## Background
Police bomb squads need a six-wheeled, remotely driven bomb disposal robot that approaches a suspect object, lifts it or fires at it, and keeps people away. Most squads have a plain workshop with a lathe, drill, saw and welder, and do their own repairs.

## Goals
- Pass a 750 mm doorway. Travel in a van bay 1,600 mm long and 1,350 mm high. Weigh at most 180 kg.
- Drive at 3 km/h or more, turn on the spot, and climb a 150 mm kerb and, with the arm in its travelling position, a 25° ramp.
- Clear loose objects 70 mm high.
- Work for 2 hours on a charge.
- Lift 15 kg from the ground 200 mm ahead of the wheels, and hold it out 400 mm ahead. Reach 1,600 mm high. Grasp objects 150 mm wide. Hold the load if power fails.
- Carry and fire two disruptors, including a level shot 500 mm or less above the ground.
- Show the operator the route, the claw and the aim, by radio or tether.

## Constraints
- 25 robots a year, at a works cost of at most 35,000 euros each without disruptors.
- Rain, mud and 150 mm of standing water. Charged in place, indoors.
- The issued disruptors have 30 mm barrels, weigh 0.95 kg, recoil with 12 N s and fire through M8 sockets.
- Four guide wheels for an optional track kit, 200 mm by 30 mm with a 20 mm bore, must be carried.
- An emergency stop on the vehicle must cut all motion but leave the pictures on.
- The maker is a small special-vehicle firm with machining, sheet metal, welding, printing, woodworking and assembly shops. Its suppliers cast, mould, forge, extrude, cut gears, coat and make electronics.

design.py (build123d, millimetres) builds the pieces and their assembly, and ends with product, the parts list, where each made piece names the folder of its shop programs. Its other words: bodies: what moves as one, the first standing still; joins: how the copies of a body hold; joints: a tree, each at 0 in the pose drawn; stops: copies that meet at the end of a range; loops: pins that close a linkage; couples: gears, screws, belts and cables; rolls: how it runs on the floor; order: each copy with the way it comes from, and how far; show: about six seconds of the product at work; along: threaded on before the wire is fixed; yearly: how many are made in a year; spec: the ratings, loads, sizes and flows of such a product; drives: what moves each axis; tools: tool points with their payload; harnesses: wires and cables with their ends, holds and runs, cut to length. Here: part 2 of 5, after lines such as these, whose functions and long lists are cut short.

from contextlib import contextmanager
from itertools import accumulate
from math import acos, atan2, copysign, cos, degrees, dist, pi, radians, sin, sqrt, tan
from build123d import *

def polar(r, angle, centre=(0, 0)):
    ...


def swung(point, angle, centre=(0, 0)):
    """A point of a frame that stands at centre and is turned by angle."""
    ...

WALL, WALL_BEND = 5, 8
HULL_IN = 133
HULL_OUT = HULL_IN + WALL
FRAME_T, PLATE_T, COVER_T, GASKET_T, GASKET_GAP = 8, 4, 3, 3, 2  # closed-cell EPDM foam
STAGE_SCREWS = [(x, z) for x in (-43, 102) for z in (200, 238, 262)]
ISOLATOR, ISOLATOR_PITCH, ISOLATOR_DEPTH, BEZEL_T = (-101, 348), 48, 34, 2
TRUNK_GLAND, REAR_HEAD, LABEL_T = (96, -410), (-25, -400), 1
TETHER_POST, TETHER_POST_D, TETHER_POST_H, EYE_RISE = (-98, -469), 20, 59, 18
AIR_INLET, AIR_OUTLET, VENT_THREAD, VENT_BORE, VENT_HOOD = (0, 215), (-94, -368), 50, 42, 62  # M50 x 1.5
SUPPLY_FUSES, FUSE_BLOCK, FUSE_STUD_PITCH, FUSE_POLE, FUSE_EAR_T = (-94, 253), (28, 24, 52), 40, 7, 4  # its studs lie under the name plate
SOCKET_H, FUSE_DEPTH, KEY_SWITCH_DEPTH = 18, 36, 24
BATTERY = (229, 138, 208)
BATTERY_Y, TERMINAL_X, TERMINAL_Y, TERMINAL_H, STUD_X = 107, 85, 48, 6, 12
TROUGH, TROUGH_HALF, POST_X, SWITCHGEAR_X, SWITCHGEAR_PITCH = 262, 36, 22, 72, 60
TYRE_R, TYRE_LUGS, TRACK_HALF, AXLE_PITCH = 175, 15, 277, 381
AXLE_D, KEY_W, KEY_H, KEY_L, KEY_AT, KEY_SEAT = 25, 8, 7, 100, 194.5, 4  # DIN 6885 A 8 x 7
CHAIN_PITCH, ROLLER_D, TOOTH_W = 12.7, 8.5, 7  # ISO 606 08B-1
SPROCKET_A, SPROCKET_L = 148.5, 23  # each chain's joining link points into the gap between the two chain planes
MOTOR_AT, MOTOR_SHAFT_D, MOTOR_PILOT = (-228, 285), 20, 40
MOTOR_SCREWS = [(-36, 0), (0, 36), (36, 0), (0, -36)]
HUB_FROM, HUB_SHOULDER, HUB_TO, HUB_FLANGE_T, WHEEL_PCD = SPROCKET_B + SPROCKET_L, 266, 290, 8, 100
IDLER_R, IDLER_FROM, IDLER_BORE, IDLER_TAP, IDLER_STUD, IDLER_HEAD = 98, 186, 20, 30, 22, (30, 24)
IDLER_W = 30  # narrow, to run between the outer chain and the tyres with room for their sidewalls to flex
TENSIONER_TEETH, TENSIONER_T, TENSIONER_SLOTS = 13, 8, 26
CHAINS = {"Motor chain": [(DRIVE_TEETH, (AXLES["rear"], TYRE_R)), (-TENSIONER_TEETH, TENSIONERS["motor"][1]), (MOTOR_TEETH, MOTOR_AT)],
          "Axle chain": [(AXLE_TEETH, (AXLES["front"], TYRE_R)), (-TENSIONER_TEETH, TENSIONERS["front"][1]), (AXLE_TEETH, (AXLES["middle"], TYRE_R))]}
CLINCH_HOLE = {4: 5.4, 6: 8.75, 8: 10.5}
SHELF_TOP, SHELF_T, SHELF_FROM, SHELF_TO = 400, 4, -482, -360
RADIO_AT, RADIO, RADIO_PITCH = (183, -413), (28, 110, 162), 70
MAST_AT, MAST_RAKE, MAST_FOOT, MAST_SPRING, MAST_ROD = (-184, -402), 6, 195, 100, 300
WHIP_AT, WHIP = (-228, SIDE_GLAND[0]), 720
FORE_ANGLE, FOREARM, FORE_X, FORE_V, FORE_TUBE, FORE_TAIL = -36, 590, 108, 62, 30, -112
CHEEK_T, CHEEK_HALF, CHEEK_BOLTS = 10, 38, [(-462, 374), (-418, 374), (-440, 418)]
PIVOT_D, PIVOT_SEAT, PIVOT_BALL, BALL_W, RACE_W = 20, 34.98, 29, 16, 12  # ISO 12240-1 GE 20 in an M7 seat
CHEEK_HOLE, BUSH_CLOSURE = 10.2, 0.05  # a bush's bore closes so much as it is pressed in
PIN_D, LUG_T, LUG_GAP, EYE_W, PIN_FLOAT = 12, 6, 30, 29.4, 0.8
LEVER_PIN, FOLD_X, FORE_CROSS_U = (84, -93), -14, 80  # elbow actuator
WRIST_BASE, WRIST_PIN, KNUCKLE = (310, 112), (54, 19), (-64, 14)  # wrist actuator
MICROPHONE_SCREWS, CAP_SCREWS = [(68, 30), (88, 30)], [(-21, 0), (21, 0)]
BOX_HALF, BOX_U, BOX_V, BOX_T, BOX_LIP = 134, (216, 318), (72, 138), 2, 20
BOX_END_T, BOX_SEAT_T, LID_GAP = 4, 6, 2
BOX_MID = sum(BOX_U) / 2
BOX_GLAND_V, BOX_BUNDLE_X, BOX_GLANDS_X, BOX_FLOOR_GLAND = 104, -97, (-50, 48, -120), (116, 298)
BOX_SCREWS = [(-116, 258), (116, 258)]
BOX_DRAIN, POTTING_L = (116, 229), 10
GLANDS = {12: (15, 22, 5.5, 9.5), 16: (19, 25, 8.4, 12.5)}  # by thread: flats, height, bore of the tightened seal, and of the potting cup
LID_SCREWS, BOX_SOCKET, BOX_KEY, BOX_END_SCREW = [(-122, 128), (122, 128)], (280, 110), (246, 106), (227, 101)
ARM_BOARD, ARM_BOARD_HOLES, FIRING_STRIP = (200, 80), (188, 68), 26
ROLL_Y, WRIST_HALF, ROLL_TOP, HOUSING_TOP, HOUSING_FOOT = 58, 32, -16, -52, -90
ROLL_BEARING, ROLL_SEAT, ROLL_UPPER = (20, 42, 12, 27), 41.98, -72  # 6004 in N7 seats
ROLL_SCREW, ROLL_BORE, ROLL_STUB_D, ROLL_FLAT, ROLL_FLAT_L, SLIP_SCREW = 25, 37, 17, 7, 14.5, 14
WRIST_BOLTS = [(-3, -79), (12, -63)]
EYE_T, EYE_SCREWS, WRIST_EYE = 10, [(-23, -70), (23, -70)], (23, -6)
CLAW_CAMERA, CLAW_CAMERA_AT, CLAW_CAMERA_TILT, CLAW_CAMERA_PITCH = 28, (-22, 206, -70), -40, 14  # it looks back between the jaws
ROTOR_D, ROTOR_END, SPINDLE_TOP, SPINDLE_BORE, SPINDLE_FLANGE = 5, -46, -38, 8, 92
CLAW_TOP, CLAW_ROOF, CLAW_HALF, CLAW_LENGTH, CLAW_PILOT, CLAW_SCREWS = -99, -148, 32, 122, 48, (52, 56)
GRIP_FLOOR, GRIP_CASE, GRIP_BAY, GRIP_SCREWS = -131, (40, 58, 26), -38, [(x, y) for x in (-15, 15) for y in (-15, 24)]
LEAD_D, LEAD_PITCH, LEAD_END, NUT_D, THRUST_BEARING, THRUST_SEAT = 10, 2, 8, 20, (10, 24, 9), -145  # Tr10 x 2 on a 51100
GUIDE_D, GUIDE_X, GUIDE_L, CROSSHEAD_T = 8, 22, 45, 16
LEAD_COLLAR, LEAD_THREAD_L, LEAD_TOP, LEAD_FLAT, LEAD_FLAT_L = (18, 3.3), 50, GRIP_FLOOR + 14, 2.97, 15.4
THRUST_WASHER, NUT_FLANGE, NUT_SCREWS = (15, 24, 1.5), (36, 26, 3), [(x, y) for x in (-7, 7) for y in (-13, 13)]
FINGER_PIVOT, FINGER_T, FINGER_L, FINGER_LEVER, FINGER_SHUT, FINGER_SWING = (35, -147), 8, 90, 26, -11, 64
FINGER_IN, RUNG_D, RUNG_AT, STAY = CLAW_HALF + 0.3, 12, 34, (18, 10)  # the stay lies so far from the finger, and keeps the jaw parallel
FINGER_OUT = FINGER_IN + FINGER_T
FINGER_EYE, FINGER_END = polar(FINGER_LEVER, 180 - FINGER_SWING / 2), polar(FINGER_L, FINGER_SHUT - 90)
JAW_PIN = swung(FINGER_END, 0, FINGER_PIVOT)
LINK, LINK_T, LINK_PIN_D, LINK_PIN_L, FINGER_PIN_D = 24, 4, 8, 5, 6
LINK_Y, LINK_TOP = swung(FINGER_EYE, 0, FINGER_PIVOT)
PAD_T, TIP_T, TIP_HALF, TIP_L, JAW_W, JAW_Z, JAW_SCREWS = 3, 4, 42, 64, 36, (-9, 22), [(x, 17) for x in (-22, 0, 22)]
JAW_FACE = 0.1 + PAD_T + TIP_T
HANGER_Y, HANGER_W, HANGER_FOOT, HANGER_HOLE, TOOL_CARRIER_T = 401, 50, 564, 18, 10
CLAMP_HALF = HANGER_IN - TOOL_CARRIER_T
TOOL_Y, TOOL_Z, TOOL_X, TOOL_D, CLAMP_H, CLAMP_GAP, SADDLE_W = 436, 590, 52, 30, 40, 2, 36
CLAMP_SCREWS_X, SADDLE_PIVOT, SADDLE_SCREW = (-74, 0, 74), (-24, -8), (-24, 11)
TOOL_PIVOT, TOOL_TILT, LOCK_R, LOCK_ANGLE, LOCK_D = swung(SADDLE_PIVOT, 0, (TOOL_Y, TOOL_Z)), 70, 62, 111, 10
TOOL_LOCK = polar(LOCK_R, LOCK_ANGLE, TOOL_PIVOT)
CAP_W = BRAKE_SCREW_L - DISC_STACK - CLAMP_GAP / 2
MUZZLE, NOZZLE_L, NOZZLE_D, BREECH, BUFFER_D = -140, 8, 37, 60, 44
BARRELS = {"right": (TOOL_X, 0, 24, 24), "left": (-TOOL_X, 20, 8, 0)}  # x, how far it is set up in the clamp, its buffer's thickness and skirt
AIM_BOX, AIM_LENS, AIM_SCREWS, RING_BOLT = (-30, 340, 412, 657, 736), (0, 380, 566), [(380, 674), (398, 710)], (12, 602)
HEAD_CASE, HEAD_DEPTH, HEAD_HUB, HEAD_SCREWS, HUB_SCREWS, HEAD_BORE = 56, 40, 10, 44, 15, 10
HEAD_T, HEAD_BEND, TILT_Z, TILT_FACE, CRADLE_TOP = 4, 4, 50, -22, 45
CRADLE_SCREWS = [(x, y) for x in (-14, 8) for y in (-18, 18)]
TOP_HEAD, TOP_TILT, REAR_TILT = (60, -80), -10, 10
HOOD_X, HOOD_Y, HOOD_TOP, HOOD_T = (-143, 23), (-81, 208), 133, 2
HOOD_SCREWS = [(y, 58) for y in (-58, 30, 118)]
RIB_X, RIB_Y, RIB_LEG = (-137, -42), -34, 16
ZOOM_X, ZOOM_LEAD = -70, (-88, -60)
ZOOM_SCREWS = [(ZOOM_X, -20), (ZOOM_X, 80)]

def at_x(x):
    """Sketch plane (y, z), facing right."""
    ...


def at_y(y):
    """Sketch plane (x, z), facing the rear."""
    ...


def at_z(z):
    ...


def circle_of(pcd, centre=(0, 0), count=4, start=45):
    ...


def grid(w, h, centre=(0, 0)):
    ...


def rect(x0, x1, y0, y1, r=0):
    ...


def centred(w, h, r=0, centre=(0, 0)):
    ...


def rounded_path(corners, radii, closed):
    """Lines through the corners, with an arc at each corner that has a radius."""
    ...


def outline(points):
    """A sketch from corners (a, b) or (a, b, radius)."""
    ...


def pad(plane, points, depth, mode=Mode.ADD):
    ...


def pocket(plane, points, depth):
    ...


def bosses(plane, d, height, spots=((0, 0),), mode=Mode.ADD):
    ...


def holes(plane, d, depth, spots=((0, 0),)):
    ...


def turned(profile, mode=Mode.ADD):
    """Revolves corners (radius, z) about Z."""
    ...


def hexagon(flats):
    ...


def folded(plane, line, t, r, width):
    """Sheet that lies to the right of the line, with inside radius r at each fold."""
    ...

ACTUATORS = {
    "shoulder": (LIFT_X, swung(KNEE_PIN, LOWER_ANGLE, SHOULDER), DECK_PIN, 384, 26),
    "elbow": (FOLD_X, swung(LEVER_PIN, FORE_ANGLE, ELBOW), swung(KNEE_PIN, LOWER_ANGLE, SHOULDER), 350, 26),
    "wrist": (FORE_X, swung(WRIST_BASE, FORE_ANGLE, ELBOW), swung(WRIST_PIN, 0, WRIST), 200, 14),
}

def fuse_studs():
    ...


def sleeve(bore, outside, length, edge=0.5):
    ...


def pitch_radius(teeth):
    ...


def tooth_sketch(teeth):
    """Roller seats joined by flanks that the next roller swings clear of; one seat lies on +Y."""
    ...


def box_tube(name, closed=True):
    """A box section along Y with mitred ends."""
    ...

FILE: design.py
def make_junction_box():
    (rear, front), (floor, top) = BOX_U, BOX_V
    inside = at_z(floor + BOX_T)
    with BuildPart() as p:
        folded(at_x(-BOX_HALF), [(front, top - LID_GAP), (front, floor), (rear, floor), (rear, top - LID_GAP)], BOX_T, BOX_T, 2 * BOX_HALF)
        holes(at_y(rear), CLINCH_HOLE[4], front - rear, LID_SCREWS)
        holes(at_y(rear), 16.5, BOX_T, [(TRUNK_GLAND[0], BOX_GLAND_V)])
        holes(at_y(front - BOX_T), 16.5, BOX_T, [(BOX_BUNDLE_X, BOX_GLAND_V)])
        holes(at_y(front - BOX_T), 12.5, BOX_T, [(x, BOX_GLAND_V) for x in BOX_GLANDS_X])
        holes(inside, 12.5, BOX_T, [BOX_FLOOR_GLAND, BOX_DRAIN])
        holes(inside, 6.6, BOX_T, BOX_SCREWS)
        holes(inside, 4.2, BOX_T, grid(*ARM_BOARD_HOLES, (0, BOX_MID)))
    return p.part


def box_end(socket):
    (rear, front), (floor, top) = BOX_U, BOX_V
    with BuildPart() as p:
        pad(at_x(0), [(rear + BOX_T, floor + BOX_T, BOX_T), (front - BOX_T, floor + BOX_T, BOX_T), (front - BOX_T, top - LID_GAP),
                      (rear + BOX_T, top - LID_GAP)], BOX_END_T)
        if socket:
            holes(at_x(BOX_END_T), 16, BOX_END_T, [BOX_SOCKET, BOX_KEY])
            holes(at_x(BOX_END_T), 4, BOX_END_T, [BOX_END_SCREW])
    return p.part


def make_left_box_end():
    return box_end(False)


def make_right_box_end():
    return box_end(True)


def make_lid_gasket():
    with BuildPart() as p:
        pad(at_z(0), rect(-BOX_HALF, BOX_HALF, BOX_U[0] + 0.5, BOX_U[1] - 0.5), GASKET_T)
        pocket(at_z(GASKET_T), rect(8 - BOX_HALF, BOX_HALF - 8, BOX_U[0] + 7, BOX_U[1] - 7, 3), GASKET_T)
    return p.part


def make_junction_lid():
    rear, front, top = BOX_U[0] - BOX_T, BOX_U[1] + BOX_T, BOX_V[1] + BOX_T
    with BuildPart() as p:
        folded(at_x(-BOX_HALF), [(rear, top - BOX_LIP), (rear, top), (front, top), (front, top - BOX_LIP)], BOX_T, BOX_T, 2 * BOX_HALF)
        holes(at_y(rear), 4.5, front - rear, LID_SCREWS)
    return p.part


# ---------------------------------------------------------------- forearm

def make_forearm_tube():
    return box_tube("forearm_tube")


def make_forearm_cross_tube():
    return box_tube("forearm_cross_tube")


def make_elbow_cheek():
    top = FORE_V + FORE_TUBE / 2 + 6
    with BuildPart() as p:
        pad(at_x(0), [(-32, -21, 19), (16, -21, 20), (102, 22, 10), (102, top, 10), (30, top, 14)], CHEEK_T)
        holes(at_x(CHEEK_T), PIVOT_D, CHEEK_T)
        holes(at_x(CHEEK_T), 4.5, CHEEK_T, MICROPHONE_SCREWS)
    return p.part


def make_elbow_lever():
    (u, v), c = LEVER_PIN, FORE_CROSS_U
    with BuildPart() as p:
        pad(at_x(0), [(u - 14, v - 15, 13), (u + 14, v - 15, 13), (c + 26, FORE_V + 24, 10), (c - 26, FORE_V + 24, 10)], LUG_T)
        pocket(at_x(LUG_T), centred(FORE_TUBE + 0.4, FORE_TUBE + 0.4, 4, (c, FORE_V)), LUG_T)
        holes(at_x(LUG_T), PIN_D, LUG_T, [LEVER_PIN])
    return p.part


def make_forearm_lug():
    foot = FORE_V - 4 - WRIST_BASE[1]
    with BuildPart() as p:
        pad(at_x(0), [(-30, foot, 3), (18, foot, 3), (13, 14, 12), (-13, 14, 12)], LUG_T)
        holes(at_x(LUG_T), PIN_D, LUG_T)
    return p.part


def make_wrist_knuckle():
    """Longer than the wrist plates reach, and 1 mm clear of each; they run on the ends of the bush."""
    with BuildPart() as p:
        pad(at_x(-14), [(KNUCKLE[0], -15), (KNUCKLE[1], -15, 13), (KNUCKLE[1], 15, 13), (KNUCKLE[0], 15)], 28)
        holes(at_x(14), 16, 28)
    return p.part


def make_wrist_bush():
    return sleeve(PIN_D + BUSH_CLOSURE, 16.06, LUG_GAP - 0.4, 0.4)


def make_pan_plate():
    x, u = TOP_HEAD
    with BuildPart() as p:
        pad(at_z(0), [(x - 32, u - 32, 6), (FORE_X - FORE_TUBE / 2, u - 32), (FORE_X - FORE_TUBE / 2, u + 32), (x - 32, u + 32, 6)], WALL)
        holes(at_z(WALL), 34, WALL, [TOP_HEAD])
        holes(at_z(WALL), 4.5, WALL, grid(HEAD_SCREWS, HEAD_SCREWS, TOP_HEAD))
    return p.part


def make_tool_hanger():
    """Along Y from its open foot; a closed section, as a tilted shot twists it."""
    with BuildPart() as p:
        add(box_tube("tool_hanger", closed=False))
        holes(at_x(FORE_TUBE / 2), HANGER_HOLE, FORE_TUBE, [(z - HANGER_FOOT, HANGER_Y - y) for y, z in (TOOL_PIVOT, TOOL_LOCK)])
    return p.part


def make_hanger_sleeve():
    """Keeps a bolt from crushing the hanger; its welds are ground flush"""
    return sleeve(12.2, HANGER_HOLE - 0.2, FORE_TUBE, 0.3)


def make_tool_carrier():
    """Tilts with saddle, aiming camera and lamp; the ends of its slot are the stops"""
    face, half = at_x(TOOL_CARRIER_T), LOCK_D / 2
    over = degrees(atan2(half + 0.1, LOCK_R - half))
    with BuildPart() as p:
        pad(at_x(0), [(364, 724, 8), (414, 724, 8), (478, 636, 20), (478, 608, 10), (436, HANGER_FOOT, 8), (394, HANGER_FOOT, 8), (364, 612, 20)], TOOL_CARRIER_T)
        with BuildSketch(Plane(Location((0, *TOOL_PIVOT), (LOCK_ANGLE - TOOL_TILT - over, 0, 0)))):
            with Locations((TOOL_CARRIER_T / 2, LOCK_R)):
                Rectangle(TOOL_CARRIER_T, LOCK_D + 1)
        revolve(axis=Axis((0, *TOOL_PIVOT), (1, 0, 0)), revolution_arc=TOOL_TILT + 2 * over, mode=Mode.SUBTRACT)
        holes(face, 12.2, TOOL_CARRIER_T, [TOOL_PIVOT])
        for d, hole, spots in ((6, 6.6, AIM_SCREWS), (8, 8.5, [swung(SADDLE_SCREW, 0, (TOOL_Y, TOOL_Z))])):
            with Locations(face), Locations(*spots):
                CounterSinkHole(hole / 2, HEADS["ISO10642"][d][0] / 2 + SUNK, TOOL_CARRIER_T, 90)
    return p.part


def clamp_half(side, width):
    pad(at_z(-CLAMP_H / 2), rect(-CLAMP_HALF, CLAMP_HALF - (side > 0), side * CLAMP_GAP / 2, side * width), CLAMP_H)  # the cap floats clear of the carrier
    holes(at_z(CLAMP_H / 2), TOOL_D, CLAMP_H, [(-TOOL_X, 0), (TOOL_X, 0)])


def make_tool_saddle():
    with BuildPart() as p:
        clamp_half(-1, SADDLE_W)
        holes(at_y(-16), 6, 16, [(x, 0) for x in CLAMP_SCREWS_X])
        holes(at_x(CLAMP_HALF), 12, 29, [SADDLE_PIVOT])
        holes(at_x(CLAMP_HALF), 8, 20, [SADDLE_SCREW])
    return p.part


def make_tool_cap():
    with BuildPart() as p:
        clamp_half(1, CAP_W)
        holes(at_y(0), 8.4, CAP_W, [(x, 0) for x in CLAMP_SCREWS_X])
    return p.part


# ---------------------------------------------------------------- wrist and claw

def make_wrist_plate():
    foot = HOUSING_FOOT - 1
    with BuildPart() as p:
        pad(at_x(0), [(-16, foot, 4), (24, foot, 4), (24, -8, 8), (72, 9, 12), (63, 36, 12), (-16, 12, 14)], LUG_T)
        holes(at_x(LUG_T), PIN_D, LUG_T, [(0, 0), WRIST_PIN])
        holes(at_x(LUG_T), 8.5, LUG_T, WRIST_BOLTS)
    return p.part


def make_wrist_housing():
    rear, front, tongue, height = ROLL_Y - WRIST_HALF, ROLL_Y + WRIST_HALF, LUG_GAP / 2, HOUSING_TOP - HOUSING_FOOT
    half = [(tongue, -14, 2), (tongue, rear + 4, 5.5), (WRIST_HALF, rear + 4, 3), (WRIST_HALF, front, 2)]
    top, axis = at_z(HOUSING_TOP), [(0, ROLL_Y)]
    with BuildPart() as p:
        pad(at_z(HOUSING_FOOT), half + [(-x, y, r) for x, y, r in half[::-1]], height)
        holes(top, ROLL_BORE, height, axis)
        holes(top, ROLL_SEAT, HOUSING_TOP - ROLL_UPPER, axis)
        holes(at_z(HOUSING_FOOT + ROLL_BEARING[2]), ROLL_SEAT, ROLL_BEARING[2], axis)
        holes(top, 4, 11, roll_screws())
        holes(at_x(tongue), 8.5, 2 * tongue, WRIST_BOLTS)
        holes(at_y(front - 19), 8, 19, EYE_SCREWS)
    return p.part


def roll_screws():
    return grid(2 * ROLL_SCREW, 2 * ROLL_SCREW - 8, (0, ROLL_Y))


def make_tow_eye():
    x, z = WRIST_EYE
    with BuildPart() as p:
        pad(at_y(0), [(-WRIST_HALF - 2, HOUSING_FOOT, 4), (WRIST_HALF + 2, HOUSING_FOOT, 4), (WRIST_HALF + 2, z), (x - 16, z), (-WRIST_HALF - 2, HOUSING_TOP - 6, 10)], EYE_T)
        bosses(at_y(0), 44, EYE_T, [WRIST_EYE])
        holes(at_y(-EYE_T), 16, EYE_T, [WRIST_EYE])
        holes(at_y(-EYE_T), 8.5, EYE_T, EYE_SCREWS)
    return p.part


def bracket_screws():
    return circle_of(CLAW_CAMERA_PITCH, CLAW_CAMERA_AT[1:], 2, 0)


def make_camera_bracket():
    """Holds the claw camera ahead of the wrist, above the grip motor's sweep"""
    (x, y, z), half, seat = CLAW_CAMERA_AT, CLAW_CAMERA / 2, ROLL_Y + WRIST_HALF + EYE_T
    with BuildPart() as p:
        folded(at_z(z - half), [(WRIST_HALF + 2, seat), (x - half - HEAD_T, seat), (x - half - HEAD_T, y + half + 2)], HEAD_T, HEAD_BEND, CLAW_CAMERA)
        holes(at_y(seat), 8.5, HEAD_T, EYE_SCREWS)
        holes(at_x(x - half), 4.5, HEAD_T, bracket_screws())
    return p.part


def make_roll_spacer():
    """As long as the housing's shoulder, so that the spindle nut and the press bear on the inner rings alone"""
    return sleeve(ROLL_BEARING[0] + 0.2, ROLL_BEARING[3] - 1, ROLL_UPPER - HOUSING_FOOT - ROLL_BEARING[2], 0.3)


def make_roll_spindle():
    r, stub, top, flange = ROLL_BEARING[0] / 2 + 0.005, ROLL_STUB_D / 2 - 0.02, SPINDLE_TOP, HOUSING_FOOT - 2  # k6 seat
    bore, pilot, rim = SPINDLE_BORE / 2, CLAW_PILOT / 2 - 0.03, SPINDLE_FLANGE / 2
    with BuildPart() as p:
        turned([(bore, flange), (9, flange), (9, CLAW_TOP - 2), (pilot - 0.5, CLAW_TOP - 2), (pilot, CLAW_TOP - 1.5), (pilot, CLAW_TOP), (rim, CLAW_TOP), (rim, flange), (13, flange),
                (13, HOUSING_FOOT), (r, HOUSING_FOOT), (r, HOUSING_TOP - 1.7), (r - 0.7, HOUSING_TOP - 1), (stub, HOUSING_TOP - 1),
                (stub, top - 0.5), (stub - 0.5, top), (bore, top)])
        for side in (-1, 1):
            pocket(at_z(top), rect(side * ROLL_FLAT, side * 12, -10, 10), ROLL_FLAT_L)
        with Locations(*[(x, y, flange) for x, y in grid(*CLAW_SCREWS)]):  # each turns out from under the housing
            CounterSinkHole(2.75, 5.6, 7, 90)
    return p.part


def both_sides(points):
    return [(side * a, b) for side in (-1, 1) for a, b in points]


def grip_bay():
    half = GRIP_CASE[0] / 2 + 0.5
    return rect(-half, half, GRIP_BAY, CLAW_LENGTH / 2 + 14, 7)


def make_claw_body():
    top, floor, (u, z) = at_z(CLAW_TOP), at_z(GRIP_FLOOR), FINGER_PIVOT
    half = [(u - 14, CLAW_ROOF, 8), (u - 6, z - 8, 4), (u + 6, z - 8, 6), (CLAW_LENGTH / 2, z + 4, 6), (CLAW_LENGTH / 2, z + 22, 6), (SPINDLE_FLANGE / 2, CLAW_TOP, 0)]
    with BuildPart() as p:
        pad(at_x(-CLAW_HALF), half + [(-y, z, r) for y, z, r in half[::-1]], 2 * CLAW_HALF)
        pocket(top, grip_bay(), CLAW_TOP - GRIP_FLOOR)
        holes(top, CLAW_PILOT, 2.5)
        holes(top, 5, 14, grid(*CLAW_SCREWS))
        holes(floor, 4, 12, GRIP_SCREWS)
        holes(floor, THRUST_BEARING[1], GRIP_FLOOR - THRUST_SEAT)
        holes(floor, LEAD_D + 0.5, GRIP_FLOOR - CLAW_ROOF)
        holes(at_z(CLAW_ROOF + 14.5), 6, 14.5, both_sides([(GUIDE_X, 0)]))
        holes(at_x(CLAW_HALF), FINGER_PIN_D, 2 * CLAW_HALF, both_sides([FINGER_PIVOT, swung(STAY, 0, FINGER_PIVOT)]))
    return p.part


def make_finger():
    """A bell crank about the origin; two of them and a rung make one ladder."""
    lean = 180 - FINGER_SWING / 2
    with BuildPart() as p:
        pad(at_x(0), [(*swung((8.5, 5), FINGER_SHUT), 8), (*swung((7, -FINGER_L - 7), FINGER_SHUT), 6.5), (*swung((-7, -FINGER_L - 7), FINGER_SHUT), 6.5),
                      (*swung((-8.5, -6), FINGER_SHUT), 4), (*swung((FINGER_LEVER + 7, 7), lean), 6.5), (*swung((FINGER_LEVER + 7, -7), lean), 6.5)], FINGER_T)
        holes(at_x(FINGER_T), FINGER_PIN_D + 0.05, FINGER_T, [(0, 0), FINGER_END])
        holes(at_x(FINGER_T), 6.6, FINGER_T, [polar(RUNG_AT, FINGER_SHUT - 90)])
        holes(at_x(FINGER_T), 6, FINGER_T, [FINGER_EYE])
    return p.part


def make_finger_rung():
    with BuildPart() as p:
        bosses(at_z(-FINGER_IN), RUNG_D, 2 * FINGER_IN)
        holes(at_z(FINGER_IN), 6, 16)
        holes(at_z(16 - FINGER_IN), 6, 16)
    return p.part


def flat_link(length, half, t, d):
    with BuildPart() as p:
        pad(at_x(0), rect(-half, half, -length - half, half, half), t)
        holes(at_x(t), d, t, [(0, 0), (0, -length)])
    return p.part


def make_jaw_stay():
    return flat_link(FINGER_L, 6.5, FINGER_T, FINGER_PIN_D)


def make_grip_link():
    return flat_link(LINK, 7.5, LINK_T, LINK_PIN_D)


def make_jaw():
    """z counts from its pin on the finger."""
    (low, high), back = JAW_Z, JAW_FACE + JAW_W
    with BuildPart() as p:
        pad(at_x(-CLAW_HALF), [(JAW_FACE, low), (JAW_PIN[0] + 8, low, 6), (back, 2, 6), (back, high), (JAW_FACE, high)], 2 * CLAW_HALF)
        holes(at_x(CLAW_HALF), FINGER_PIN_D, 2 * CLAW_HALF, [(JAW_PIN[0], 0), (JAW_PIN[0] + STAY[0], STAY[1])])
        holes(at_y(JAW_FACE), 4.5, JAW_W, JAW_SCREWS)
    return p.part


def tip_outline():
    half = [(5, -TIP_L, 2), (13, 28 - TIP_L, 4), (23, 28 - TIP_L, 4), (TIP_HALF - 10, -TIP_L, 2), (TIP_HALF, -TIP_L, 2), (TIP_HALF, JAW_Z[0] - 8, 6),
            (CLAW_HALF, JAW_Z[0], 6), (CLAW_HALF, JAW_Z[1], 2)]
    return half + [(-x, z, r) for x, z, r in half[::-1]]


def make_claw_tip():
    with BuildPart() as p:
        pad(at_y(JAW_FACE), tip_outline(), TIP_T)
        holes(at_y(JAW_FACE - TIP_T), 4, TIP_T, JAW_SCREWS)
    return p.part


def make_jaw_pad():
    """Covers the tip to the ends of its teeth"""
    with BuildPart() as p:
        pad(at_y(JAW_FACE - TIP_T), tip_outline(), PAD_T)
    return p.part


def lead_thread(root, width, start, turns):
    """Turns of a DIN 103 trapezoid that widens outward from the radius root; width holds at the pitch diameter."""
    middle = (LEAD_D - LEAD_PITCH / 2) / 2
    side = [(r, width / 2 + (r - middle) * tan(radians(15))) for r in (root, LEAD_D / 2 + 0.5)]
    one = Solid.sweep(Plane.XZ * outline(both_halves(side)), Edge.make_helix(LEAD_PITCH, LEAD_PITCH, middle), is_frenet=True)
    return [Pos(0, 0, start + k * LEAD_PITCH) * one for k in range(turns)]


def lead_screw_blank(longer=0):
    foot, seat = CLAW_ROOF - LEAD_THREAD_L - longer, THRUST_SEAT + THRUST_BEARING[2]
    r, collar, stub, back = LEAD_D / 2, LEAD_COLLAR[0] / 2, LEAD_END / 2 - 0.02, seat + LEAD_COLLAR[1]
    with BuildPart() as p:
        turned([(0, foot), (r - 1.5, foot), (r, foot + 1.5), (r, seat), (collar, seat), (collar, back - 0.5), (collar - 0.5, back), (stub, back),
                (stub, LEAD_TOP - 0.5), (stub - 0.5, LEAD_TOP), (0, LEAD_TOP)])
    return p.part


def make_lead_screw():
    """One piece from bar: thread, plain bearing seat, the collar that carries the grip's pull, and a flatted stub"""
    foot, r, spare = CLAW_ROOF - LEAD_THREAD_L, LEAD_D / 2, 3 * LEAD_PITCH
    with BuildPart() as p:
        add(lead_screw_blank(spare))
        add(lead_thread(r - LEAD_PITCH / 2 - 0.25, LEAD_PITCH / 2, foot - LEAD_PITCH, LEAD_THREAD_L // LEAD_PITCH + 1), mode=Mode.SUBTRACT)
        turned([(0, foot), (r - 1.5, foot), (r + 1, foot + 2.5), (r + 1, foot - spare), (0, foot - spare)], Mode.SUBTRACT)
        pocket(at_z(LEAD_TOP), rect(LEAD_FLAT, 5, -5, 5), LEAD_FLAT_L)
    return p.part


def make_crosshead():
    top = at_z(CROSSHEAD_T / 2)
    with BuildPart() as p:
        pad(at_z(-CROSSHEAD_T / 2), centred(2 * FINGER_OUT, 39, 2), CROSSHEAD_T)
        holes(top, NUT_D, CROSSHEAD_T)
        holes(at_z(0), 3, CROSSHEAD_T / 2, NUT_SCREWS)
        holes(top, GUIDE_D + 0.05, CROSSHEAD_T, both_sides([(GUIDE_X, 0)]))
        for x in (FINGER_OUT, 11 - FINGER_OUT):
            holes(at_x(x), 6, 11, both_sides([(LINK_Y, 0)]))
    return p.part


# ---------------------------------------------------------------- camera heads

def make_pan_bracket():
    half, back = HEAD_CASE / 2 + 1, TILT_FACE - HEAD_T
    with BuildPart() as p:
        folded(at_y(half), [(30, HEAD_HUB), (back, HEAD_HUB), (back, TILT_Z + HEAD_CASE / 2)], HEAD_T, HEAD_BEND, 2 * half)
        holes(at_z(HEAD_HUB + HEAD_T), HEAD_BORE + 1, HEAD_T)
        holes(at_z(HEAD_HUB + HEAD_T), 4.5, HEAD_T, grid(HUB_SCREWS, HUB_SCREWS))
        holes(at_x(TILT_FACE), 34, HEAD_T, [(0, TILT_Z)])
        holes(at_x(TILT_FACE), 4.5, HEAD_T, grid(HEAD_SCREWS, HEAD_SCREWS, (0, TILT_Z)))
    return p.part


def make_tilt_cradle():
    leg = TILT_FACE - HEAD_HUB
    with BuildPart() as p:
        folded(at_y(26), [(leg - HEAD_T, -18), (leg - HEAD_T, CRADLE_TOP), (18, CRADLE_TOP)], HEAD_T, HEAD_BEND, 52)
        pad(at_x(-50), [(-16, -18, 12), (16, -18, 12), (26, 22), (26, 50), (-26, 50), (-26, 22)], 100, Mode.INTERSECT)
        holes(at_x(leg), 4.5, HEAD_T, grid(HUB_SCREWS, HUB_SCREWS))
        holes(at_z(CRADLE_TOP), 4.5, HEAD_T, CRADLE_SCREWS)
    return p.part


def make_camera_tray():
    left, right, floor = HOOD_X[0] + HOOD_T, HOOD_X[1] - HOOD_T, at_z(CRADLE_TOP + HOOD_T)
    rear, front, lip = HOOD_Y[0] + 5, HOOD_Y[1] - 44, CRADLE_TOP + 22
    with BuildPart() as p:
        folded(at_y(front), [(right, lip), (right, CRADLE_TOP), (left, CRADLE_TOP), (left, lip)], HOOD_T, HOOD_T, front - rear)
        holes(at_x(right), CLINCH_HOLE[4], right - left, HOOD_SCREWS)
        holes(floor, CLINCH_HOLE[4], HOOD_T, CRADLE_SCREWS)
        holes(floor, 6.6, HOOD_T, ZOOM_SCREWS)
        holes(floor, 14, HOOD_T, [ZOOM_LEAD])
    return p.part


def make_tray_rib():
    """An angle under the tray's overhang."""
    with BuildPart() as p:
        folded(at_x(RIB_X[0]), [(RIB_Y - RIB_LEG - 1, CRADLE_TOP), (RIB_Y, CRADLE_TOP), (RIB_Y, CRADLE_TOP - RIB_LEG)], HOOD_T, HOOD_T, RIB_X[1] - RIB_X[0])
    return p.part


def make_camera_hood():
    (left, right), (rear, front), skirt = HOOD_X, HOOD_Y, CRADLE_TOP - 6
    with BuildPart() as p:
        folded(at_y(front), [(left, skirt), (left, HOOD_TOP), (right, HOOD_TOP), (right, skirt)], HOOD_T, HOOD_T, front - rear)
        pocket(at_x(right), [(front - 42, skirt), (front, skirt), (front, skirt + 46)], right - left)
        holes(at_x(right), 4.5, right - left, HOOD_SCREWS)
    return p.part


def make_hood_back():
    left, right, top, skirt = HOOD_X[0] + HOOD_T, HOOD_X[1] - HOOD_T, HOOD_TOP - HOOD_T, CRADLE_TOP - 6
    with BuildPart() as p:
        pad(at_y(HOOD_Y[0] + HOOD_T), [(left, skirt), (right, skirt), (right, top, HOOD_T), (left, top, HOOD_T)], HOOD_T)
    return p.part


# ---------------------------------------------------------------- bought units

def case_screws(plane, spots, d=6):
    """The sunk heads of a unit's own screws."""
    holes(plane, d + 1, 1.5, spots)
    bosses(plane.offset(-1.5), d, 1.3, spots)
    for s in spots:
        pocket(plane, [swung(q, 0, s) for q in hexagon(2.5)], 1.4)


def case_seam(plane, w, h, r, centre=(0, 0)):
    pocket(plane, centred(w, h, 0, centre), 0.8)
    pad(plane, centred(w - 1.2, h - 1.2, r - 0.6, centre), -0.8)


def both_halves(half):
    return half + [(q[0], -q[1], *q[2:]) for q in half[::-1]]


def lug_tyre(carcass, envelope, bar, count):
    """A carcass with chevron bars, staggered from side to side."""
    skin = Solid.extrude(at_y(-50) * outline(both_halves(envelope)), (0, 100, 0))
    bars = []
    for side in (-1, 1):
        one = skin & Solid.extrude(at_x(0) * outline([(y, side * z) for y, z in bar]), (2 * TYRE_R, 0, 0))
        bars += [one.solid().rotate(Axis.Z, 360 * (k + (side + 1) / 4) / count - 6.5) for k in range(count)]
    with BuildPart() as p:
        turned(carcass)
        add(bars)
    return p.part


def make_tyre():
    outside = [(77, 28), (78, 37), (91, 39), (104, 48, 20), (132, 48), (143, 44), (152, 36), (159, 24), (162, 10)]
    inside = [(153, 20, 17), (135, 40, 17), (106, 40, 14)]
    crown = sqrt(TYRE_R ** 2 - 22 ** 2)
    flip = lambda points: [(q[0], -q[1], *q[2:]) for q in points[::-1]]
    return lug_tyre(outside + flip(outside) + flip(inside) + inside,
                    [(156, 21), (138, 42.5), (118, 45), (132, 50), (153, 50), (162, 43), (169, 28), (crown, 11)],
                    [(22, -7), (11, -7), (-4, 16), (-19, 55), (-5, 55), (8, 19)], TYRE_LUGS)

def make_rim():
    outside, inside = [(66, 14), (76, 22), (77, 28), (78, 37), (91, 39)], [(92, 43, 1.5), (75.5, 40, 4), (73.5, 23.5, 3), (63.5, 15.5, 3)]
    disc = HUB_SHOULDER + HUB_FLANGE_T - TRACK_HALF
    with BuildPart() as p:
        turned(both_halves(outside + inside))
        bosses(at_z(disc), 129, 4)
        holes(at_z(disc + 4), 40.2, 4)
        holes(at_z(disc + 4), 9, 4, circle_of(WHEEL_PCD))
        bosses(Plane((71, 0, 20), z_dir=(-1, 0, 1.1)), 8, 28)  # valve
    return p.part


def make_idler_tyre():
    half = IDLER_W / 2 - 1
    return lug_tyre(both_halves([(58, half - 3), (70, half, 10), (IDLER_R - 10, half), (IDLER_R - 6, half - 5)]), [(78, half - 2), (IDLER_R - 4, half + 0.8), (IDLER_R, half - 6)],
                    [(6, -3), (-3, -3), (-12, 25), (-2, 25)], 13)


def make_idler_hub():
    half = IDLER_W / 2
    with BuildPart() as p:
        turned([(IDLER_BORE / 2, -half), (17, -half), (20, 4 - half), (58, 4 - half), (58, half - 4), (52, half - 2, 3), (24, half - 2, 3), (18, half - 6), (IDLER_BORE / 2, half - 6)])
    return p.part


def chain_wraps(name):
    """On each sprocket: pitch radius, centre, the angle at which the chain runs on, and the angle that it wraps."""
    wheels = [(pitch_radius(teeth), centre) for teeth, centre in CHAINS[name]]
    off = [degrees(atan2(b[1] - a[1], b[0] - a[0]) - acos((ra - rb) / dist(a, b))) for (ra, a), (rb, b) in zip(wheels, wheels[1:] + wheels)]
    return [(r, centre, off[k - 1], (off[k] - off[k - 1]) % copysign(360, r)) for k, (r, centre) in enumerate(wheels)]


def chain_line(name, offset=0):
    """An arc on each sprocket, and a straight run to the next."""
    arcs = [[polar(r + offset, onto + wrap * share, centre) for share in (0, 0.5, 1)] for r, centre, onto, wrap in chain_wraps(name)]
    return [edge for arc, onward in zip(arcs, arcs[1:] + arcs) for edge in (Edge.make_three_point_arc(*arc), Edge.make_line(arc[2], onward[0]))]


def chain_rollers(name):
    """Rollers lie in the seats of the keyed sprockets, and evenly between them."""
    edges, seated = chain_line(name), []
    *starts, length = accumulate((edge.length for edge in edges), initial=0)
    for (teeth, _), (r, _, onto, wrap), start in zip(CHAINS[name], chain_wraps(name), starts[::2]):
        seated += sorted(start + r * radians(angle) for angle in ((360 * k / teeth - onto) % 360 for k in range(teeth)) if angle <= wrap)
    spans = [(a, b, round((b - a) / CHAIN_PITCH)) for a, b in zip(seated, seated[1:] + [seated[0] + length])]
    stations = [(a + (b - a) * k / count) % length for a, b, count in spans for k in range(count)]
    return [tuple(edge @ ((s - start) / edge.length))[:2] for edge, start in zip(edges, starts) for s in stations if start <= s < start + edge.length]


def chain(name):
    """A roller chain in the YZ plane; its plates are drawn as two bands"""
    with BuildPart() as p:
        for x in (-7.4, 3.9):
            extrude(at_x(x) * Face(Wire(chain_line(name, 5.9)), [Wire(chain_line(name, -5.9))]), 3.5, dir=(1, 0, 0))
        bosses(at_x(-8.3), ROLLER_D, 16.6, chain_rollers(name))
    return p.part


def make_motor_chain():
    return chain("Motor chain")


def make_axle_chain():
    return chain("Axle chain")


def make_tensioner_sprocket():
    with BuildPart() as p:
        extrude(tooth_sketch(TENSIONER_TEETH), TOOTH_W, dir=(0, 0, 1))
        bosses(at_z(-1), 32, TOOTH_W + 2)
        holes(at_z(TOOTH_W + 1), 17.1, TOOTH_W + 2)
    return p.part


def make_tensioner_stud():
    """With the inner ring of the sprocket's bearing; z = 0 is the shoulder."""
    top = SPROCKET_A + TOOTH_W + 2 - HULL_OUT - TENSIONER_T
    with BuildPart() as p:
        turned([(0, -TENSIONER_T), (3.4, -TENSIONER_T), (4, 0.6 - TENSIONER_T), (4, 0), (8.5, 0), (8.5, top - 0.5), (8, top), (0, top)])
        pocket(at_z(top), hexagon(6), 5)
    return p.part


def make_drive_gearmotor():
    """Bevel gearbox, motor and brake; z = 0 is the mounting face"""
    with BuildPart() as p:
        pad(at_z(-98), centred(90, 90, 12), 98)
        bosses(at_z(0), MOTOR_PILOT - 0.3, 4)
        bosses(at_y(-45), 90, 135, [(0, -51)])
        bosses(at_y(-180), 76, 30, [(0, -51)])
        holes(at_z(4), MOTOR_SHAFT_D + 5.1, 44)
        holes(at_z(0), 8, 16, MOTOR_SCREWS)
    return p.part


def make_drive_shaft():
    shoulder = SPROCKET_A - HULL_IN
    end = shoulder + SPROCKET_L - 0.5
    with BuildPart() as p:
        bosses(at_z(-40), MOTOR_SHAFT_D + 5, 40 + shoulder)
        bosses(at_z(shoulder), MOTOR_SHAFT_D - 0.02, end - shoulder)
        pad(at_z(shoulder + 1), rect(0, 12.5, -3, 3), 16)
        holes(at_z(end), 10, 22)
    return p.part


def make_axle_key():
    with BuildPart() as p:
        pad(at_x(AXLE_D / 2 - KEY_SEAT), centred(KEY_W, KEY_L, KEY_W / 2, (0, KEY_AT)), KEY_H)
    return p.part


def ring(bore, outside, height):
    with BuildPart() as p:
        bosses(at_z(0), outside, height)
        holes(at_z(height), bore, height)
    return p.part


def make_inner_ring(size):
    return ring(size[0], size[3], size[2])


def make_outer_ring(size):
    return ring(size[3] + 0.1, size[1], size[2])


def make_shaft_seal():
    with BuildPart() as p:
        turned([(26, 0), (26, 7), (17, 7), (16, 3), (16, 2), (18, 2), (19, 5), (24, 5), (24, 0)])
    return p.part


def terminal_studs(plane, spots):
    """M6 studs whose nuts leave room for the ring lugs."""
    bosses(plane, 6, 9, spots)
    for s in spots:
        pad(plane.offset(2.5), [swung(q, 0, s) for q in hexagon(10)], 5)


def make_battery():
    terminals = [(-TERMINAL_X, TERMINAL_Y), (TERMINAL_X, TERMINAL_Y)]
    with BuildPart() as p:
        pad(at_z(0), centred(*BATTERY[:2], 6), BATTERY[2])
        bosses(at_z(BATTERY[2]), 16, TERMINAL_H, terminals)
        terminal_studs(at_z(BATTERY[2] + TERMINAL_H), terminals)
        folded(at_z(BATTERY[2]), [(100, 0), (100, -62), (-100, -62), (-100, 0)], 14, 8, 3)  # carrying handle, folded flat
    return p.part


def switchgear(height, length):
    with BuildPart() as p:
        pad(at_z(0), centred(SWITCHGEAR_PITCH + 12, 30, 4), 4)
        pad(at_z(0), centred(length, 40, 5), height)
        terminal_studs(at_z(height), [(-STUD_X, 0), (STUD_X, 0)])
        holes(at_z(4), 4.5, 4, circle_of(SWITCHGEAR_PITCH, count=2, start=0))
    return p.part


def make_contactor():
    return switchgear(54, 46)


def make_main_fuse():
    return switchgear(54, 42)


def make_drive_stage():
    with BuildPart() as p:
        pad(at_y(10), rect(-53, 112, 190, 272, 3), 10)
        pad(at_y(24), rect(-34, 93, 192, 270, 3), 14)
        holes(at_y(0), 6, 10, STAGE_SCREWS)
    return p.part


def make_isolator():
    """z = 0 is the inside of the panel."""
    with BuildPart() as p:
        pad(at_z(-7), centred(30, ISOLATOR_PITCH + 12, 10), 7)
        bosses(at_z(-ISOLATOR_DEPTH), 40, ISOLATOR_DEPTH)
        terminal_studs(Plane((0, 0, -ISOLATOR_DEPTH), (1, 0, 0), (0, 0, -1)), [(-STUD_X, 0), (STUD_X, 0)])
        bosses(at_z(0), 22, 12)
        pad(at_z(12), centred(8, 21, 3), 14)
        holes(at_z(0), 4, 7, circle_of(ISOLATOR_PITCH, count=2, start=90))
    return p.part


def make_isolator_bezel():
    reach = ISOLATOR_PITCH / 2 + 14
    with BuildPart() as p:
        pad(at_z(0), [(21, 0, 17), (0, reach, 7), (-21, 0, 17), (0, -reach, 7)], BEZEL_T)
        holes(at_z(BEZEL_T), 22.2, BEZEL_T)
        holes(at_z(BEZEL_T), 4.5, BEZEL_T, circle_of(ISOLATOR_PITCH, count=2, start=90))
    return p.part


def make_stop_button():
    with BuildPart() as p:
        turned([(0, -SHELF_T - 9), (11, -SHELF_T - 9), (11, 0), (15, 0), (15, 10), (10, 10), (10, 18), (20, 18), (20, 30, 7), (0, 30)])
    return p.part


def make_stop_contact():
    with BuildPart() as p:
        pad(at_z(-SHELF_T - 42), centred(30, 30, 3), 42)
        holes(at_z(-SHELF_T), 22, 11)
    return p.part


def panel_socket(contacts, d, key):
    """An M12 insert: its contacts, and the keyway that codes it."""
    with BuildPart() as p:
        bosses(at_z(-12), 16, 12)
        pad(at_z(0), hexagon(21), 4)
        bosses(at_z(4), 19, SOCKET_H - 4)
        holes(at_z(SOCKET_H), 12, 9)
        bosses(at_z(SOCKET_H - 9), 8.2, 9)
        holes(at_z(SOCKET_H), d, 7, contacts)
        pocket(at_z(SOCKET_H), key, 7)
    return p.part


def make_tether_socket():
    return panel_socket(circle_of(5.5, count=8, start=0)[1:] + [(0, 0)], 0.8, rect(3, 5, -0.7, 0.7))  # IEC 61076-2-101, A-coded


def make_microphone_socket():
    return panel_socket(circle_of(5)[1:], 1, rect(3, 5, -0.7, 0.7))  # IEC 61076-2-101, A-coded


def make_charge_socket():
    return panel_socket(circle_of(5.4), 1.5, rect(1.5, 5, -0.6, 0.6))  # IEC 61076-2-111, T-coded


def make_socket_cap():
    with BuildPart() as p:
        turned([(0, 0.5), (4.3, 0.5), (4.3, -7), (6, -7), (6, 0), (9, 0), (9, 6, 1), (0, 6)])
    return p.part


def make_arm_fuse():
    """z = 0 is the outside of the panel; the cap unscrews by hand."""
    with BuildPart() as p:
        turned([(0, -FUSE_DEPTH), (9.5, -FUSE_DEPTH), (9.5, -12), (11, -12), (11, 0), (12, 0), (12, 20, 2), (0, 20)])
        pad(at_z(0), hexagon(27), 4)
    return p.part


def make_arming_switch():
    with BuildPart() as p:
        turned([(0, -KEY_SWITCH_DEPTH), (7, -KEY_SWITCH_DEPTH), (7, -12), (8, -12), (8, 0), (10, 0), (10, 3), (8, 5), (0, 5)])
        pocket(at_z(5), centred(2, 8), 10)
    return p.part


def make_breather():
    with BuildPart() as p:
        bosses(at_z(-8), 12, 8)
        pad(at_z(0), hexagon(17), 3)
        bosses(at_z(3), 16, 4)
    return p.part


def make_lead_grommet():
    with BuildPart() as p:
        turned([(3, 0), (HEAD_BORE / 2 + 0.47, 0), (HEAD_BORE / 2 + 0.47, HEAD_T), (6.5, HEAD_T), (6.5, HEAD_T + 1), (3, HEAD_T + 1, 1.5)])
    return p.part


def make_gland(d, potted=False):
    flats, height, bore, cup = GLANDS[d]
    r = flats * 0.558
    with BuildPart() as p:
        turned([(bore / 2, -8), (d / 2, -8), (d / 2, 0), (flats * 0.4, 0.5), (flats * 0.4, 5.5), (r, 5.5), (r, height - 6), (flats * 0.4, height), (bore / 2, height)])
        pad(at_z(0), hexagon(flats), 3.5)
        holes(at_z(4), bore, 5)
        if potted:
            holes(at_z(height), cup, POTTING_L)
    return p.part


def make_potting(d):
    """The cores are spread and primed, and it fills the room between them; that room is drawn as one bore"""
    return ring(*GLANDS[d][2:], POTTING_L)


def make_air_outlet():
    """A mushroom over four windows of 8.5 cm2 in all, which stand clear of water on the roof"""
    bore, hood = VENT_BORE / 2, VENT_HOOD / 2
    with BuildPart() as p:
        turned([(bore, -12), (VENT_THREAD / 2, -12), (VENT_THREAD / 2, 0), (28, 0), (28, 2), (bore + 2, 2), (bore + 2, 16.5), (hood - 1.5, 16.5, 2), (hood - 1.5, 7),
                (hood, 7), (hood, 18, 3.5), (0, 18), (0, 16.5), (bore, 16.5)])
        for angle in range(0, 360, 90):
            pocket(at_z(16.5), [polar(r, angle + a) for r, a in ((10, 0), (27, -41), (27, -14), (27, 14), (27, 41))], 7)
    return p.part


def make_air_inlet():
    """A cowl with a mouth of 9 cm2 toward +Y, which faces down"""
    bore, hood = VENT_BORE / 2, VENT_HOOD / 2
    with BuildPart() as p:
        turned([(bore, -12), (VENT_THREAD / 2, -12), (VENT_THREAD / 2, 0), (hood, 0), (hood, 24, 5), (0, 24), (0, 22), (hood - 2, 22, 3), (hood - 2, 2), (bore, 2)])
        pocket(at_z(20), rect(-25, 25, 0, hood), 18)
    return p.part


def make_supply_fuses():
    """Two poles side by side, each with a terminal at its top and its foot"""
    w, depth, h = FUSE_BLOCK
    with BuildPart() as p:
        pad(at_y(depth), centred(w, h, 2, SUPPLY_FUSES), depth)
        pad(at_y(FUSE_EAR_T), centred(FUSE_STUD_PITCH + 12, 14, 4, SUPPLY_FUSES), FUSE_EAR_T)
        holes(at_y(0), 4.5, FUSE_EAR_T, fuse_studs())
    return p.part


def make_video_transmitter():
    w, length, h = RADIO
    with BuildPart() as p:
        pad(at_z(0), centred(w, length, 3), h)
        bosses(at_z(h), 16, 8, [(0, 20)])
        bosses(at_z(h), 11, 52, [(0, 20)])
        pocket(at_z(59), centred(w, length), 1)  # seam of the terminal cover
        pad(at_z(58), centred(w - 1.6, length - 1.6, 2.2), 1)
        bosses(at_x(w / 2), 6, 1, [(-17, 112)])  # case screw
        pocket(at_x(w / 2 + 1), centred(4, 0.8, 0, (-17, 112)), 0.8)
        holes(at_z(10), 4, 10, circle_of(RADIO_PITCH, count=2, start=90))
    return p.part


def make_whip_aerial():
    with BuildPart() as p:
        turned([(0, 0), (12, 0), (12, 34), (6, 46), (4, 70), (1.5, 72), (1, WHIP - 6), (2.5, WHIP - 5), (2.5, WHIP), (0, WHIP)])
        holes(at_z(15), 8, 15)
    return p.part


def make_mast_spring():
    with BuildPart() as p:
        turned([(0, -16), (5, -16), (5, 0), (12, 0), (12, 10), (19, MAST_SPRING / 2, 80), (13, MAST_SPRING - 10), (13, MAST_SPRING),
                (4, MAST_SPRING), (4, MAST_SPRING + 13), (0, MAST_SPRING + 13)])
    return p.part


def make_eye_bolt():
    """DIN 580 M8."""
    with BuildPart() as p:
        turned([(0, -13), (4, -13), (4, 0), (10, 0), (8, 6), (0, 6)])
        with Locations(Location((0, 0, EYE_RISE), (90, 0, 0))):
            Torus(13.9, 3.9)
    return p.part


def make_mast_eye():
    """An eye bolt with a swivel snap, through which the tether runs."""
    with BuildPart() as p:
        add(make_eye_bolt())
        bosses(Plane((-11.4, 0, 10), z_dir=(-15, -6, -38)), 6, 38)
        with Locations(Location((-29, -6, -34), (90, 0, 0))):
            Torus(10, 4.5)
    return p.part


HOOK_LINE = [(36, -14, 0), (36, 0, 13), (-24, 0, 13), (-26, -122, 13), (36, -80, 13), (36, -64, 0)]


def make_snap_hook():
    path = rounded_path([Vector(x, 0, z) for x, z, _ in HOOK_LINE], [r for *_, r in HOOK_LINE], False)
    with BuildPart() as p:
        with BuildSketch(Plane(path @ 0, z_dir=path % 0)):
            Circle(4)
        sweep(path=path)
    return p.part


def make_hook_gate():
    with BuildPart() as p:
        bosses(at_z(0), 8, HOOK_LINE[0][1] - HOOK_LINE[-1][1])
        bosses(at_z(12), 13, 34)
    return p.part


def actuator_eye(d):
    bosses(at_x(-EYE_W / 2), d, EYE_W)
    holes(at_x(EYE_W / 2), PIN_D, EYE_W)


def parallel_actuator(name, motor_side):
    """Gear case, outer tube and motor along Y from the case pin; the motor lies toward motor_side."""
    length, rod = ACTUATORS[name][3:]
    motor = polar(62, motor_side)
    with BuildPart() as p:
        pad(at_x(-EYE_W / 2), rect(0, 30, -12, 12), EYE_W)
        actuator_eye(26)
        pad(at_y(78), [(*swung(q[:2], motor_side), 14) for q in rect(-30, 95, -33, 33)], 48)
        bosses(at_y(length), 44, length - 78)
        bosses(at_y(length), 48, 14)
        bosses(at_y(176), 62, 98, [motor])
        holes(at_y(166), 4, 10, [swung(s, 0, motor) for s in CAP_SCREWS])
        holes(at_y(80), rod + 0.1, length - 80)
    return p.part


def make_shoulder_actuator():
    return parallel_actuator("shoulder", -90)


def make_elbow_actuator():
    return parallel_actuator("elbow", 0)


def make_motor_cap():
    with BuildPart() as p:
        turned([(0, 0), (31, 0), (31, 10, 4), (9, 10), (8, 13), (0, 13)])
        holes(at_z(10), 4.5, 10, CAP_SCREWS)
    return p.part


def make_wrist_actuator():
    """Its motor lies to the left of the tube"""
    length, rod = ACTUATORS["wrist"][3:]
    with BuildPart() as p:
        bosses(at_y(24), 18, 24)
        actuator_eye(22)
        pad(at_y(56), rect(-59, 17, -20, 20, 14), 32)
        bosses(at_y(length), 30, length - 56)
        bosses(at_y(128), 40, 72, [(-38, 0)])
        holes(at_y(70), rod + 0.1, length - 70)
    return p.part


def make_actuator_rod(name, length):
    """Along -Y from the rod pin."""
    rod = ACTUATORS[name][4]
    with BuildPart() as p:
        bosses(at_y(0), rod, length)
        actuator_eye(max(rod + 2, 21))
    return p.part


def make_roll_gearmotor():
    height, middle = ROLL_TOP - HOUSING_TOP, (ROLL_TOP + HOUSING_TOP) / 2
    top = at_z(ROLL_TOP)
    with BuildPart() as p:
        pad(at_z(HOUSING_TOP), rect(-66, WRIST_HALF, ROLL_Y - 28, ROLL_Y + 30, 5), height)
        bosses(at_y(ROLL_Y - 28), 35, 56, [(-46, middle)])
        bosses(at_y(ROLL_Y - 84), 14, 4, [(-46, middle)])
        holes(top, 22.1, height, [(0, ROLL_Y)])
        holes(top, 4.5, height, roll_screws())
        holes(top, 8, 3, roll_screws())
        holes(top, 3, 8, circle_of(2 * SLIP_SCREW, (0, ROLL_Y), 2, 90))
    return p.part


def make_roll_output():
    with BuildPart() as p:
        add(ring(ROLL_STUB_D, 22, 30))
        for side in (-1, 1):
            pad(at_z(0), rect(side * (ROLL_FLAT + 0.03), side * 9, -5.5, 5.5), 14)
    return p.part


def make_slip_ring():
    with BuildPart() as p:
        pad(at_z(0), centred(16, 2 * SLIP_SCREW + 8, 5), 2)
        bosses(at_z(-16), 12.5, 23)
        pad(at_z(0), rect(-38, 0, -4, 4, 2), 6)
        holes(at_z(2), 3.4, 2, circle_of(2 * SLIP_SCREW, count=2, start=90))
        holes(at_z(-6), 8.1, 10)
    return p.part


def make_slip_ring_rotor():
    with BuildPart() as p:
        turned([(0, ROTOR_END - ROLL_TOP), (ROTOR_D / 2, ROTOR_END - ROLL_TOP), (ROTOR_D / 2, -16), (3.95, -16), (3.95, -6), (0, -6)])
    return p.part


def make_bearing_nut(d, outside, height):
    r = outside / 2
    with BuildPart() as p:
        turned([(d / 2, 0), (r - height / 2, 0), (r, height / 3), (r, height), (d / 2, height)])
        for angle in range(0, 360, 90):
            pocket(at_z(height), [swung(q[:2], angle) for q in rect(r - 2, r + 1, -height / 3, height / 3)], height)
    return p.part


def make_grip_gearmotor():
    """Worm gear case, motor and encoder; z = 0 is the mounting face"""
    w, length, h = GRIP_CASE
    front = length - w / 2
    with BuildPart() as p:
        pad(at_z(0), rect(-w / 2, w / 2, -w / 2, front, 3), h)
        pad(at_z(0), rect(-w / 2, w / 2, front - 8, front, 3), 31.5)
        bosses(at_y(front + 57), 31, 57, [(0, 15.8)])
        bosses(at_y(front + 69), 28, 12, [(0, 15.8)])
        holes(at_z(20), 14.1, 20)
        holes(at_z(20), 18.1, 5)
        holes(at_z(h), 4.5, h, GRIP_SCREWS)
        holes(at_z(h), 8, 4, GRIP_SCREWS)
    return p.part


def make_grip_output():
    with BuildPart() as p:
        bosses(at_z(0), 14, 19.9)
        bosses(at_z(15.1), 18, 4.8)  # the worm wheel, which keeps it in the case
        holes(at_z(15), LEAD_END, 15)
        pad(at_z(0), rect(LEAD_END / 2 - 1, 5, -3, 3), 15)
    return p.part


def make_lead_nut():
    """Its flange carries the grip, and the flange's screws open the claw"""
    r, half, bore = NUT_D / 2 - 0.03, CROSSHEAD_T / 2, LEAD_D / 2 + 0.25
    rim, flat, foot = NUT_FLANGE[0] / 2, NUT_FLANGE[1] / 2, -half - NUT_FLANGE[2]
    phase = (CLAW_ROOF - LEAD_THREAD_L - LINK_TOP + LINK) % LEAD_PITCH
    with BuildPart() as p:
        turned([(bore, foot), (rim, foot), (rim, -half), (r, -half), (r, half - 1), (r - 0.5, half), (bore, half)])
        for side in (-1, 1):  # the flats pass between the guide screws' heads
            pocket(at_z(-half), rect(side * flat, side * (rim + 1), -rim, rim), NUT_FLANGE[2])
        holes(at_z(-half), 3.4, NUT_FLANGE[2], NUT_SCREWS)
        add(lead_thread((LEAD_D - LEAD_PITCH) / 2, LEAD_PITCH / 2 - 0.2, phase - half - LEAD_PITCH, CROSSHEAD_T // LEAD_PITCH))
    return p.part


def make_shoulder_screw(length, stud, head):
    """8 mm shoulder on an M6 stud; z = 0 is the shoulder."""
    with BuildPart() as p:
        turned([(0, -stud), (2.6, -stud), (3, 0.4 - stud), (3, 0), (3.98, 0), (3.98, length), (6.5, length), (6.5, length + head - 0.5), (6, length + head), (0, length + head)])
        pocket(at_z(length + head), hexagon(4), 2.5)
    return p.part


def make_head_gearmotor():
    with BuildPart() as p:
        pad(at_z(-HEAD_DEPTH), centred(HEAD_CASE, HEAD_CASE, 6), HEAD_DEPTH)
        chamfer(p.faces().sort_by(Axis.Z)[0].edges(), 2)
        case_seam(at_z(8 - HEAD_DEPTH), HEAD_CASE, HEAD_CASE, 6)  # end cover
        case_screws(Plane((0, 0, -HEAD_DEPTH), z_dir=(0, 0, -1)), grid(HEAD_SCREWS - 2, HEAD_SCREWS - 2))
        case_screws(at_y(-HEAD_CASE / 2), grid(24, 14, (0, -17)))
        holes(at_z(0), 16.1, 30)
        holes(at_z(0), HEAD_BORE, HEAD_DEPTH)
        holes(at_z(0), 4, 10, grid(HEAD_SCREWS, HEAD_SCREWS))
    return p.part


def make_head_output():
    with BuildPart() as p:
        turned([(HEAD_BORE / 2, -30), (8, -30), (8, 0.5), (16, 0.5), (16, HEAD_HUB), (HEAD_BORE / 2, HEAD_HUB)])
        holes(at_z(HEAD_HUB), 4, 8.5, grid(HUB_SCREWS, HUB_SCREWS))
    return p.part


def make_rear_camera():
    with BuildPart() as p:
        pad(at_y(48), rect(-34, 34, 0, 64, 3), 88)
        pad(at_z(62), rect(-31, 31, -52, -40), 2)  # sun peak
        case_seam(at_y(40), 68, 64, 3, (0, 32))  # back cover
        case_screws(at_x(34), [(-22, 9), (22, 9)])
        holes(at_z(9), 4, 9, CRADLE_SCREWS)
    return p.part


def make_lens_ring():
    with BuildPart() as p:
        turned([(22, 0), (29, 0), (29, 20, 2), (24.5, 20), (24.5, 17.5), (22, 17.5)])
    return p.part


def make_lens_window():
    with BuildPart() as p:
        bosses(at_z(0), 44, 16)
    return p.part


def make_zoom_camera():
    with BuildPart() as p:
        pad(at_y(130), centred(76, 72, 8, (ZOOM_X, 36)), 202)
        bosses(at_z(-24), 12, 24, [ZOOM_LEAD])
        holes(at_z(12), 6, 12, ZOOM_SCREWS)
    return p.part


def make_aiming_camera():
    """Its wide lens stands below the clamp, and sees both muzzles and what they point at."""
    (left, rear, front, foot, top), (x, y, z) = AIM_BOX, AIM_LENS
    with BuildPart() as p:
        pad(at_x(left), rect(rear, front, foot, top, 8), CLAMP_HALF - left)
        pad(at_z(z), centred(48, 32, 6, (x, y)), foot - z)
        holes(at_z(z + 1), 24, 1, [(x, y)])
        case_screws(at_y(rear), grid(64, 50, ((left + CLAMP_HALF) / 2 + 12, (foot + top) / 2)))
        holes(at_x(CLAMP_HALF), 6, 14, AIM_SCREWS)
        holes(at_y(y - 16), 6, 9, [RING_BOLT])
    return p.part


def make_work_lamp():
    with BuildPart() as p:
        bosses(at_z(0), 16, 30)
        pad(at_x(-26), [(*swung(q[:2], FORE_ANGLE, (-12, 50)), 10) for q in centred(56, 48)], 52)
        case_screws(Plane(Location((0, -12, 50), (FORE_ANGLE, 0, 0)) * at_y(-28).location), grid(38, 18), 5)
    return p.part


def make_tool_barrel():
    """A plain barrel between nozzle and breech, which are the stops of its recoil."""
    r, seat = TOOL_D / 2, CLAMP_H / 2
    with BuildPart() as p:
        turned([(10, MUZZLE), (r - 1, MUZZLE), (r - 1, MUZZLE + NOZZLE_L), (r, MUZZLE + NOZZLE_L), (r, seat), (r + 3, seat), (r + 3, BREECH - 12),
                (r - 1, BREECH - 8), (5, BREECH - 8), (5, BREECH), (0, BREECH), (0, -seat), (10, -seat)])
    return p.part


def make_buffer(hand):
    """z = 0 lies on the saddle; the nozzle runs up inside the skirt."""
    thick, skirt = BARRELS[hand][2:]
    with BuildPart() as p:
        bosses(at_z(-thick - skirt), BUFFER_D, thick + skirt)
        holes(at_z(0), TOOL_D + 1, thick)
        if skirt:
            holes(at_z(-thick), NOZZLE_D + 1, skirt)
    return p.part


def make_claw_camera():
    """Looks along -Z, through a window with a ring of lamps."""
    half = CLAW_CAMERA / 2
    with BuildPart() as p:
        pad(at_z(-half), centred(CLAW_CAMERA, CLAW_CAMERA, 3), CLAW_CAMERA)
        bosses(at_z(-half - 3), CLAW_CAMERA - 2, 3)
        holes(at_z(-half - 2), CLAW_CAMERA - 6, 1)
        holes(at_x(8 - half), 4, 8, claw_camera_screws())
    return p.part


def claw_camera_screws():
    return circle_of(CLAW_CAMERA_PITCH, count=2, start=-CLAW_CAMERA_TILT)
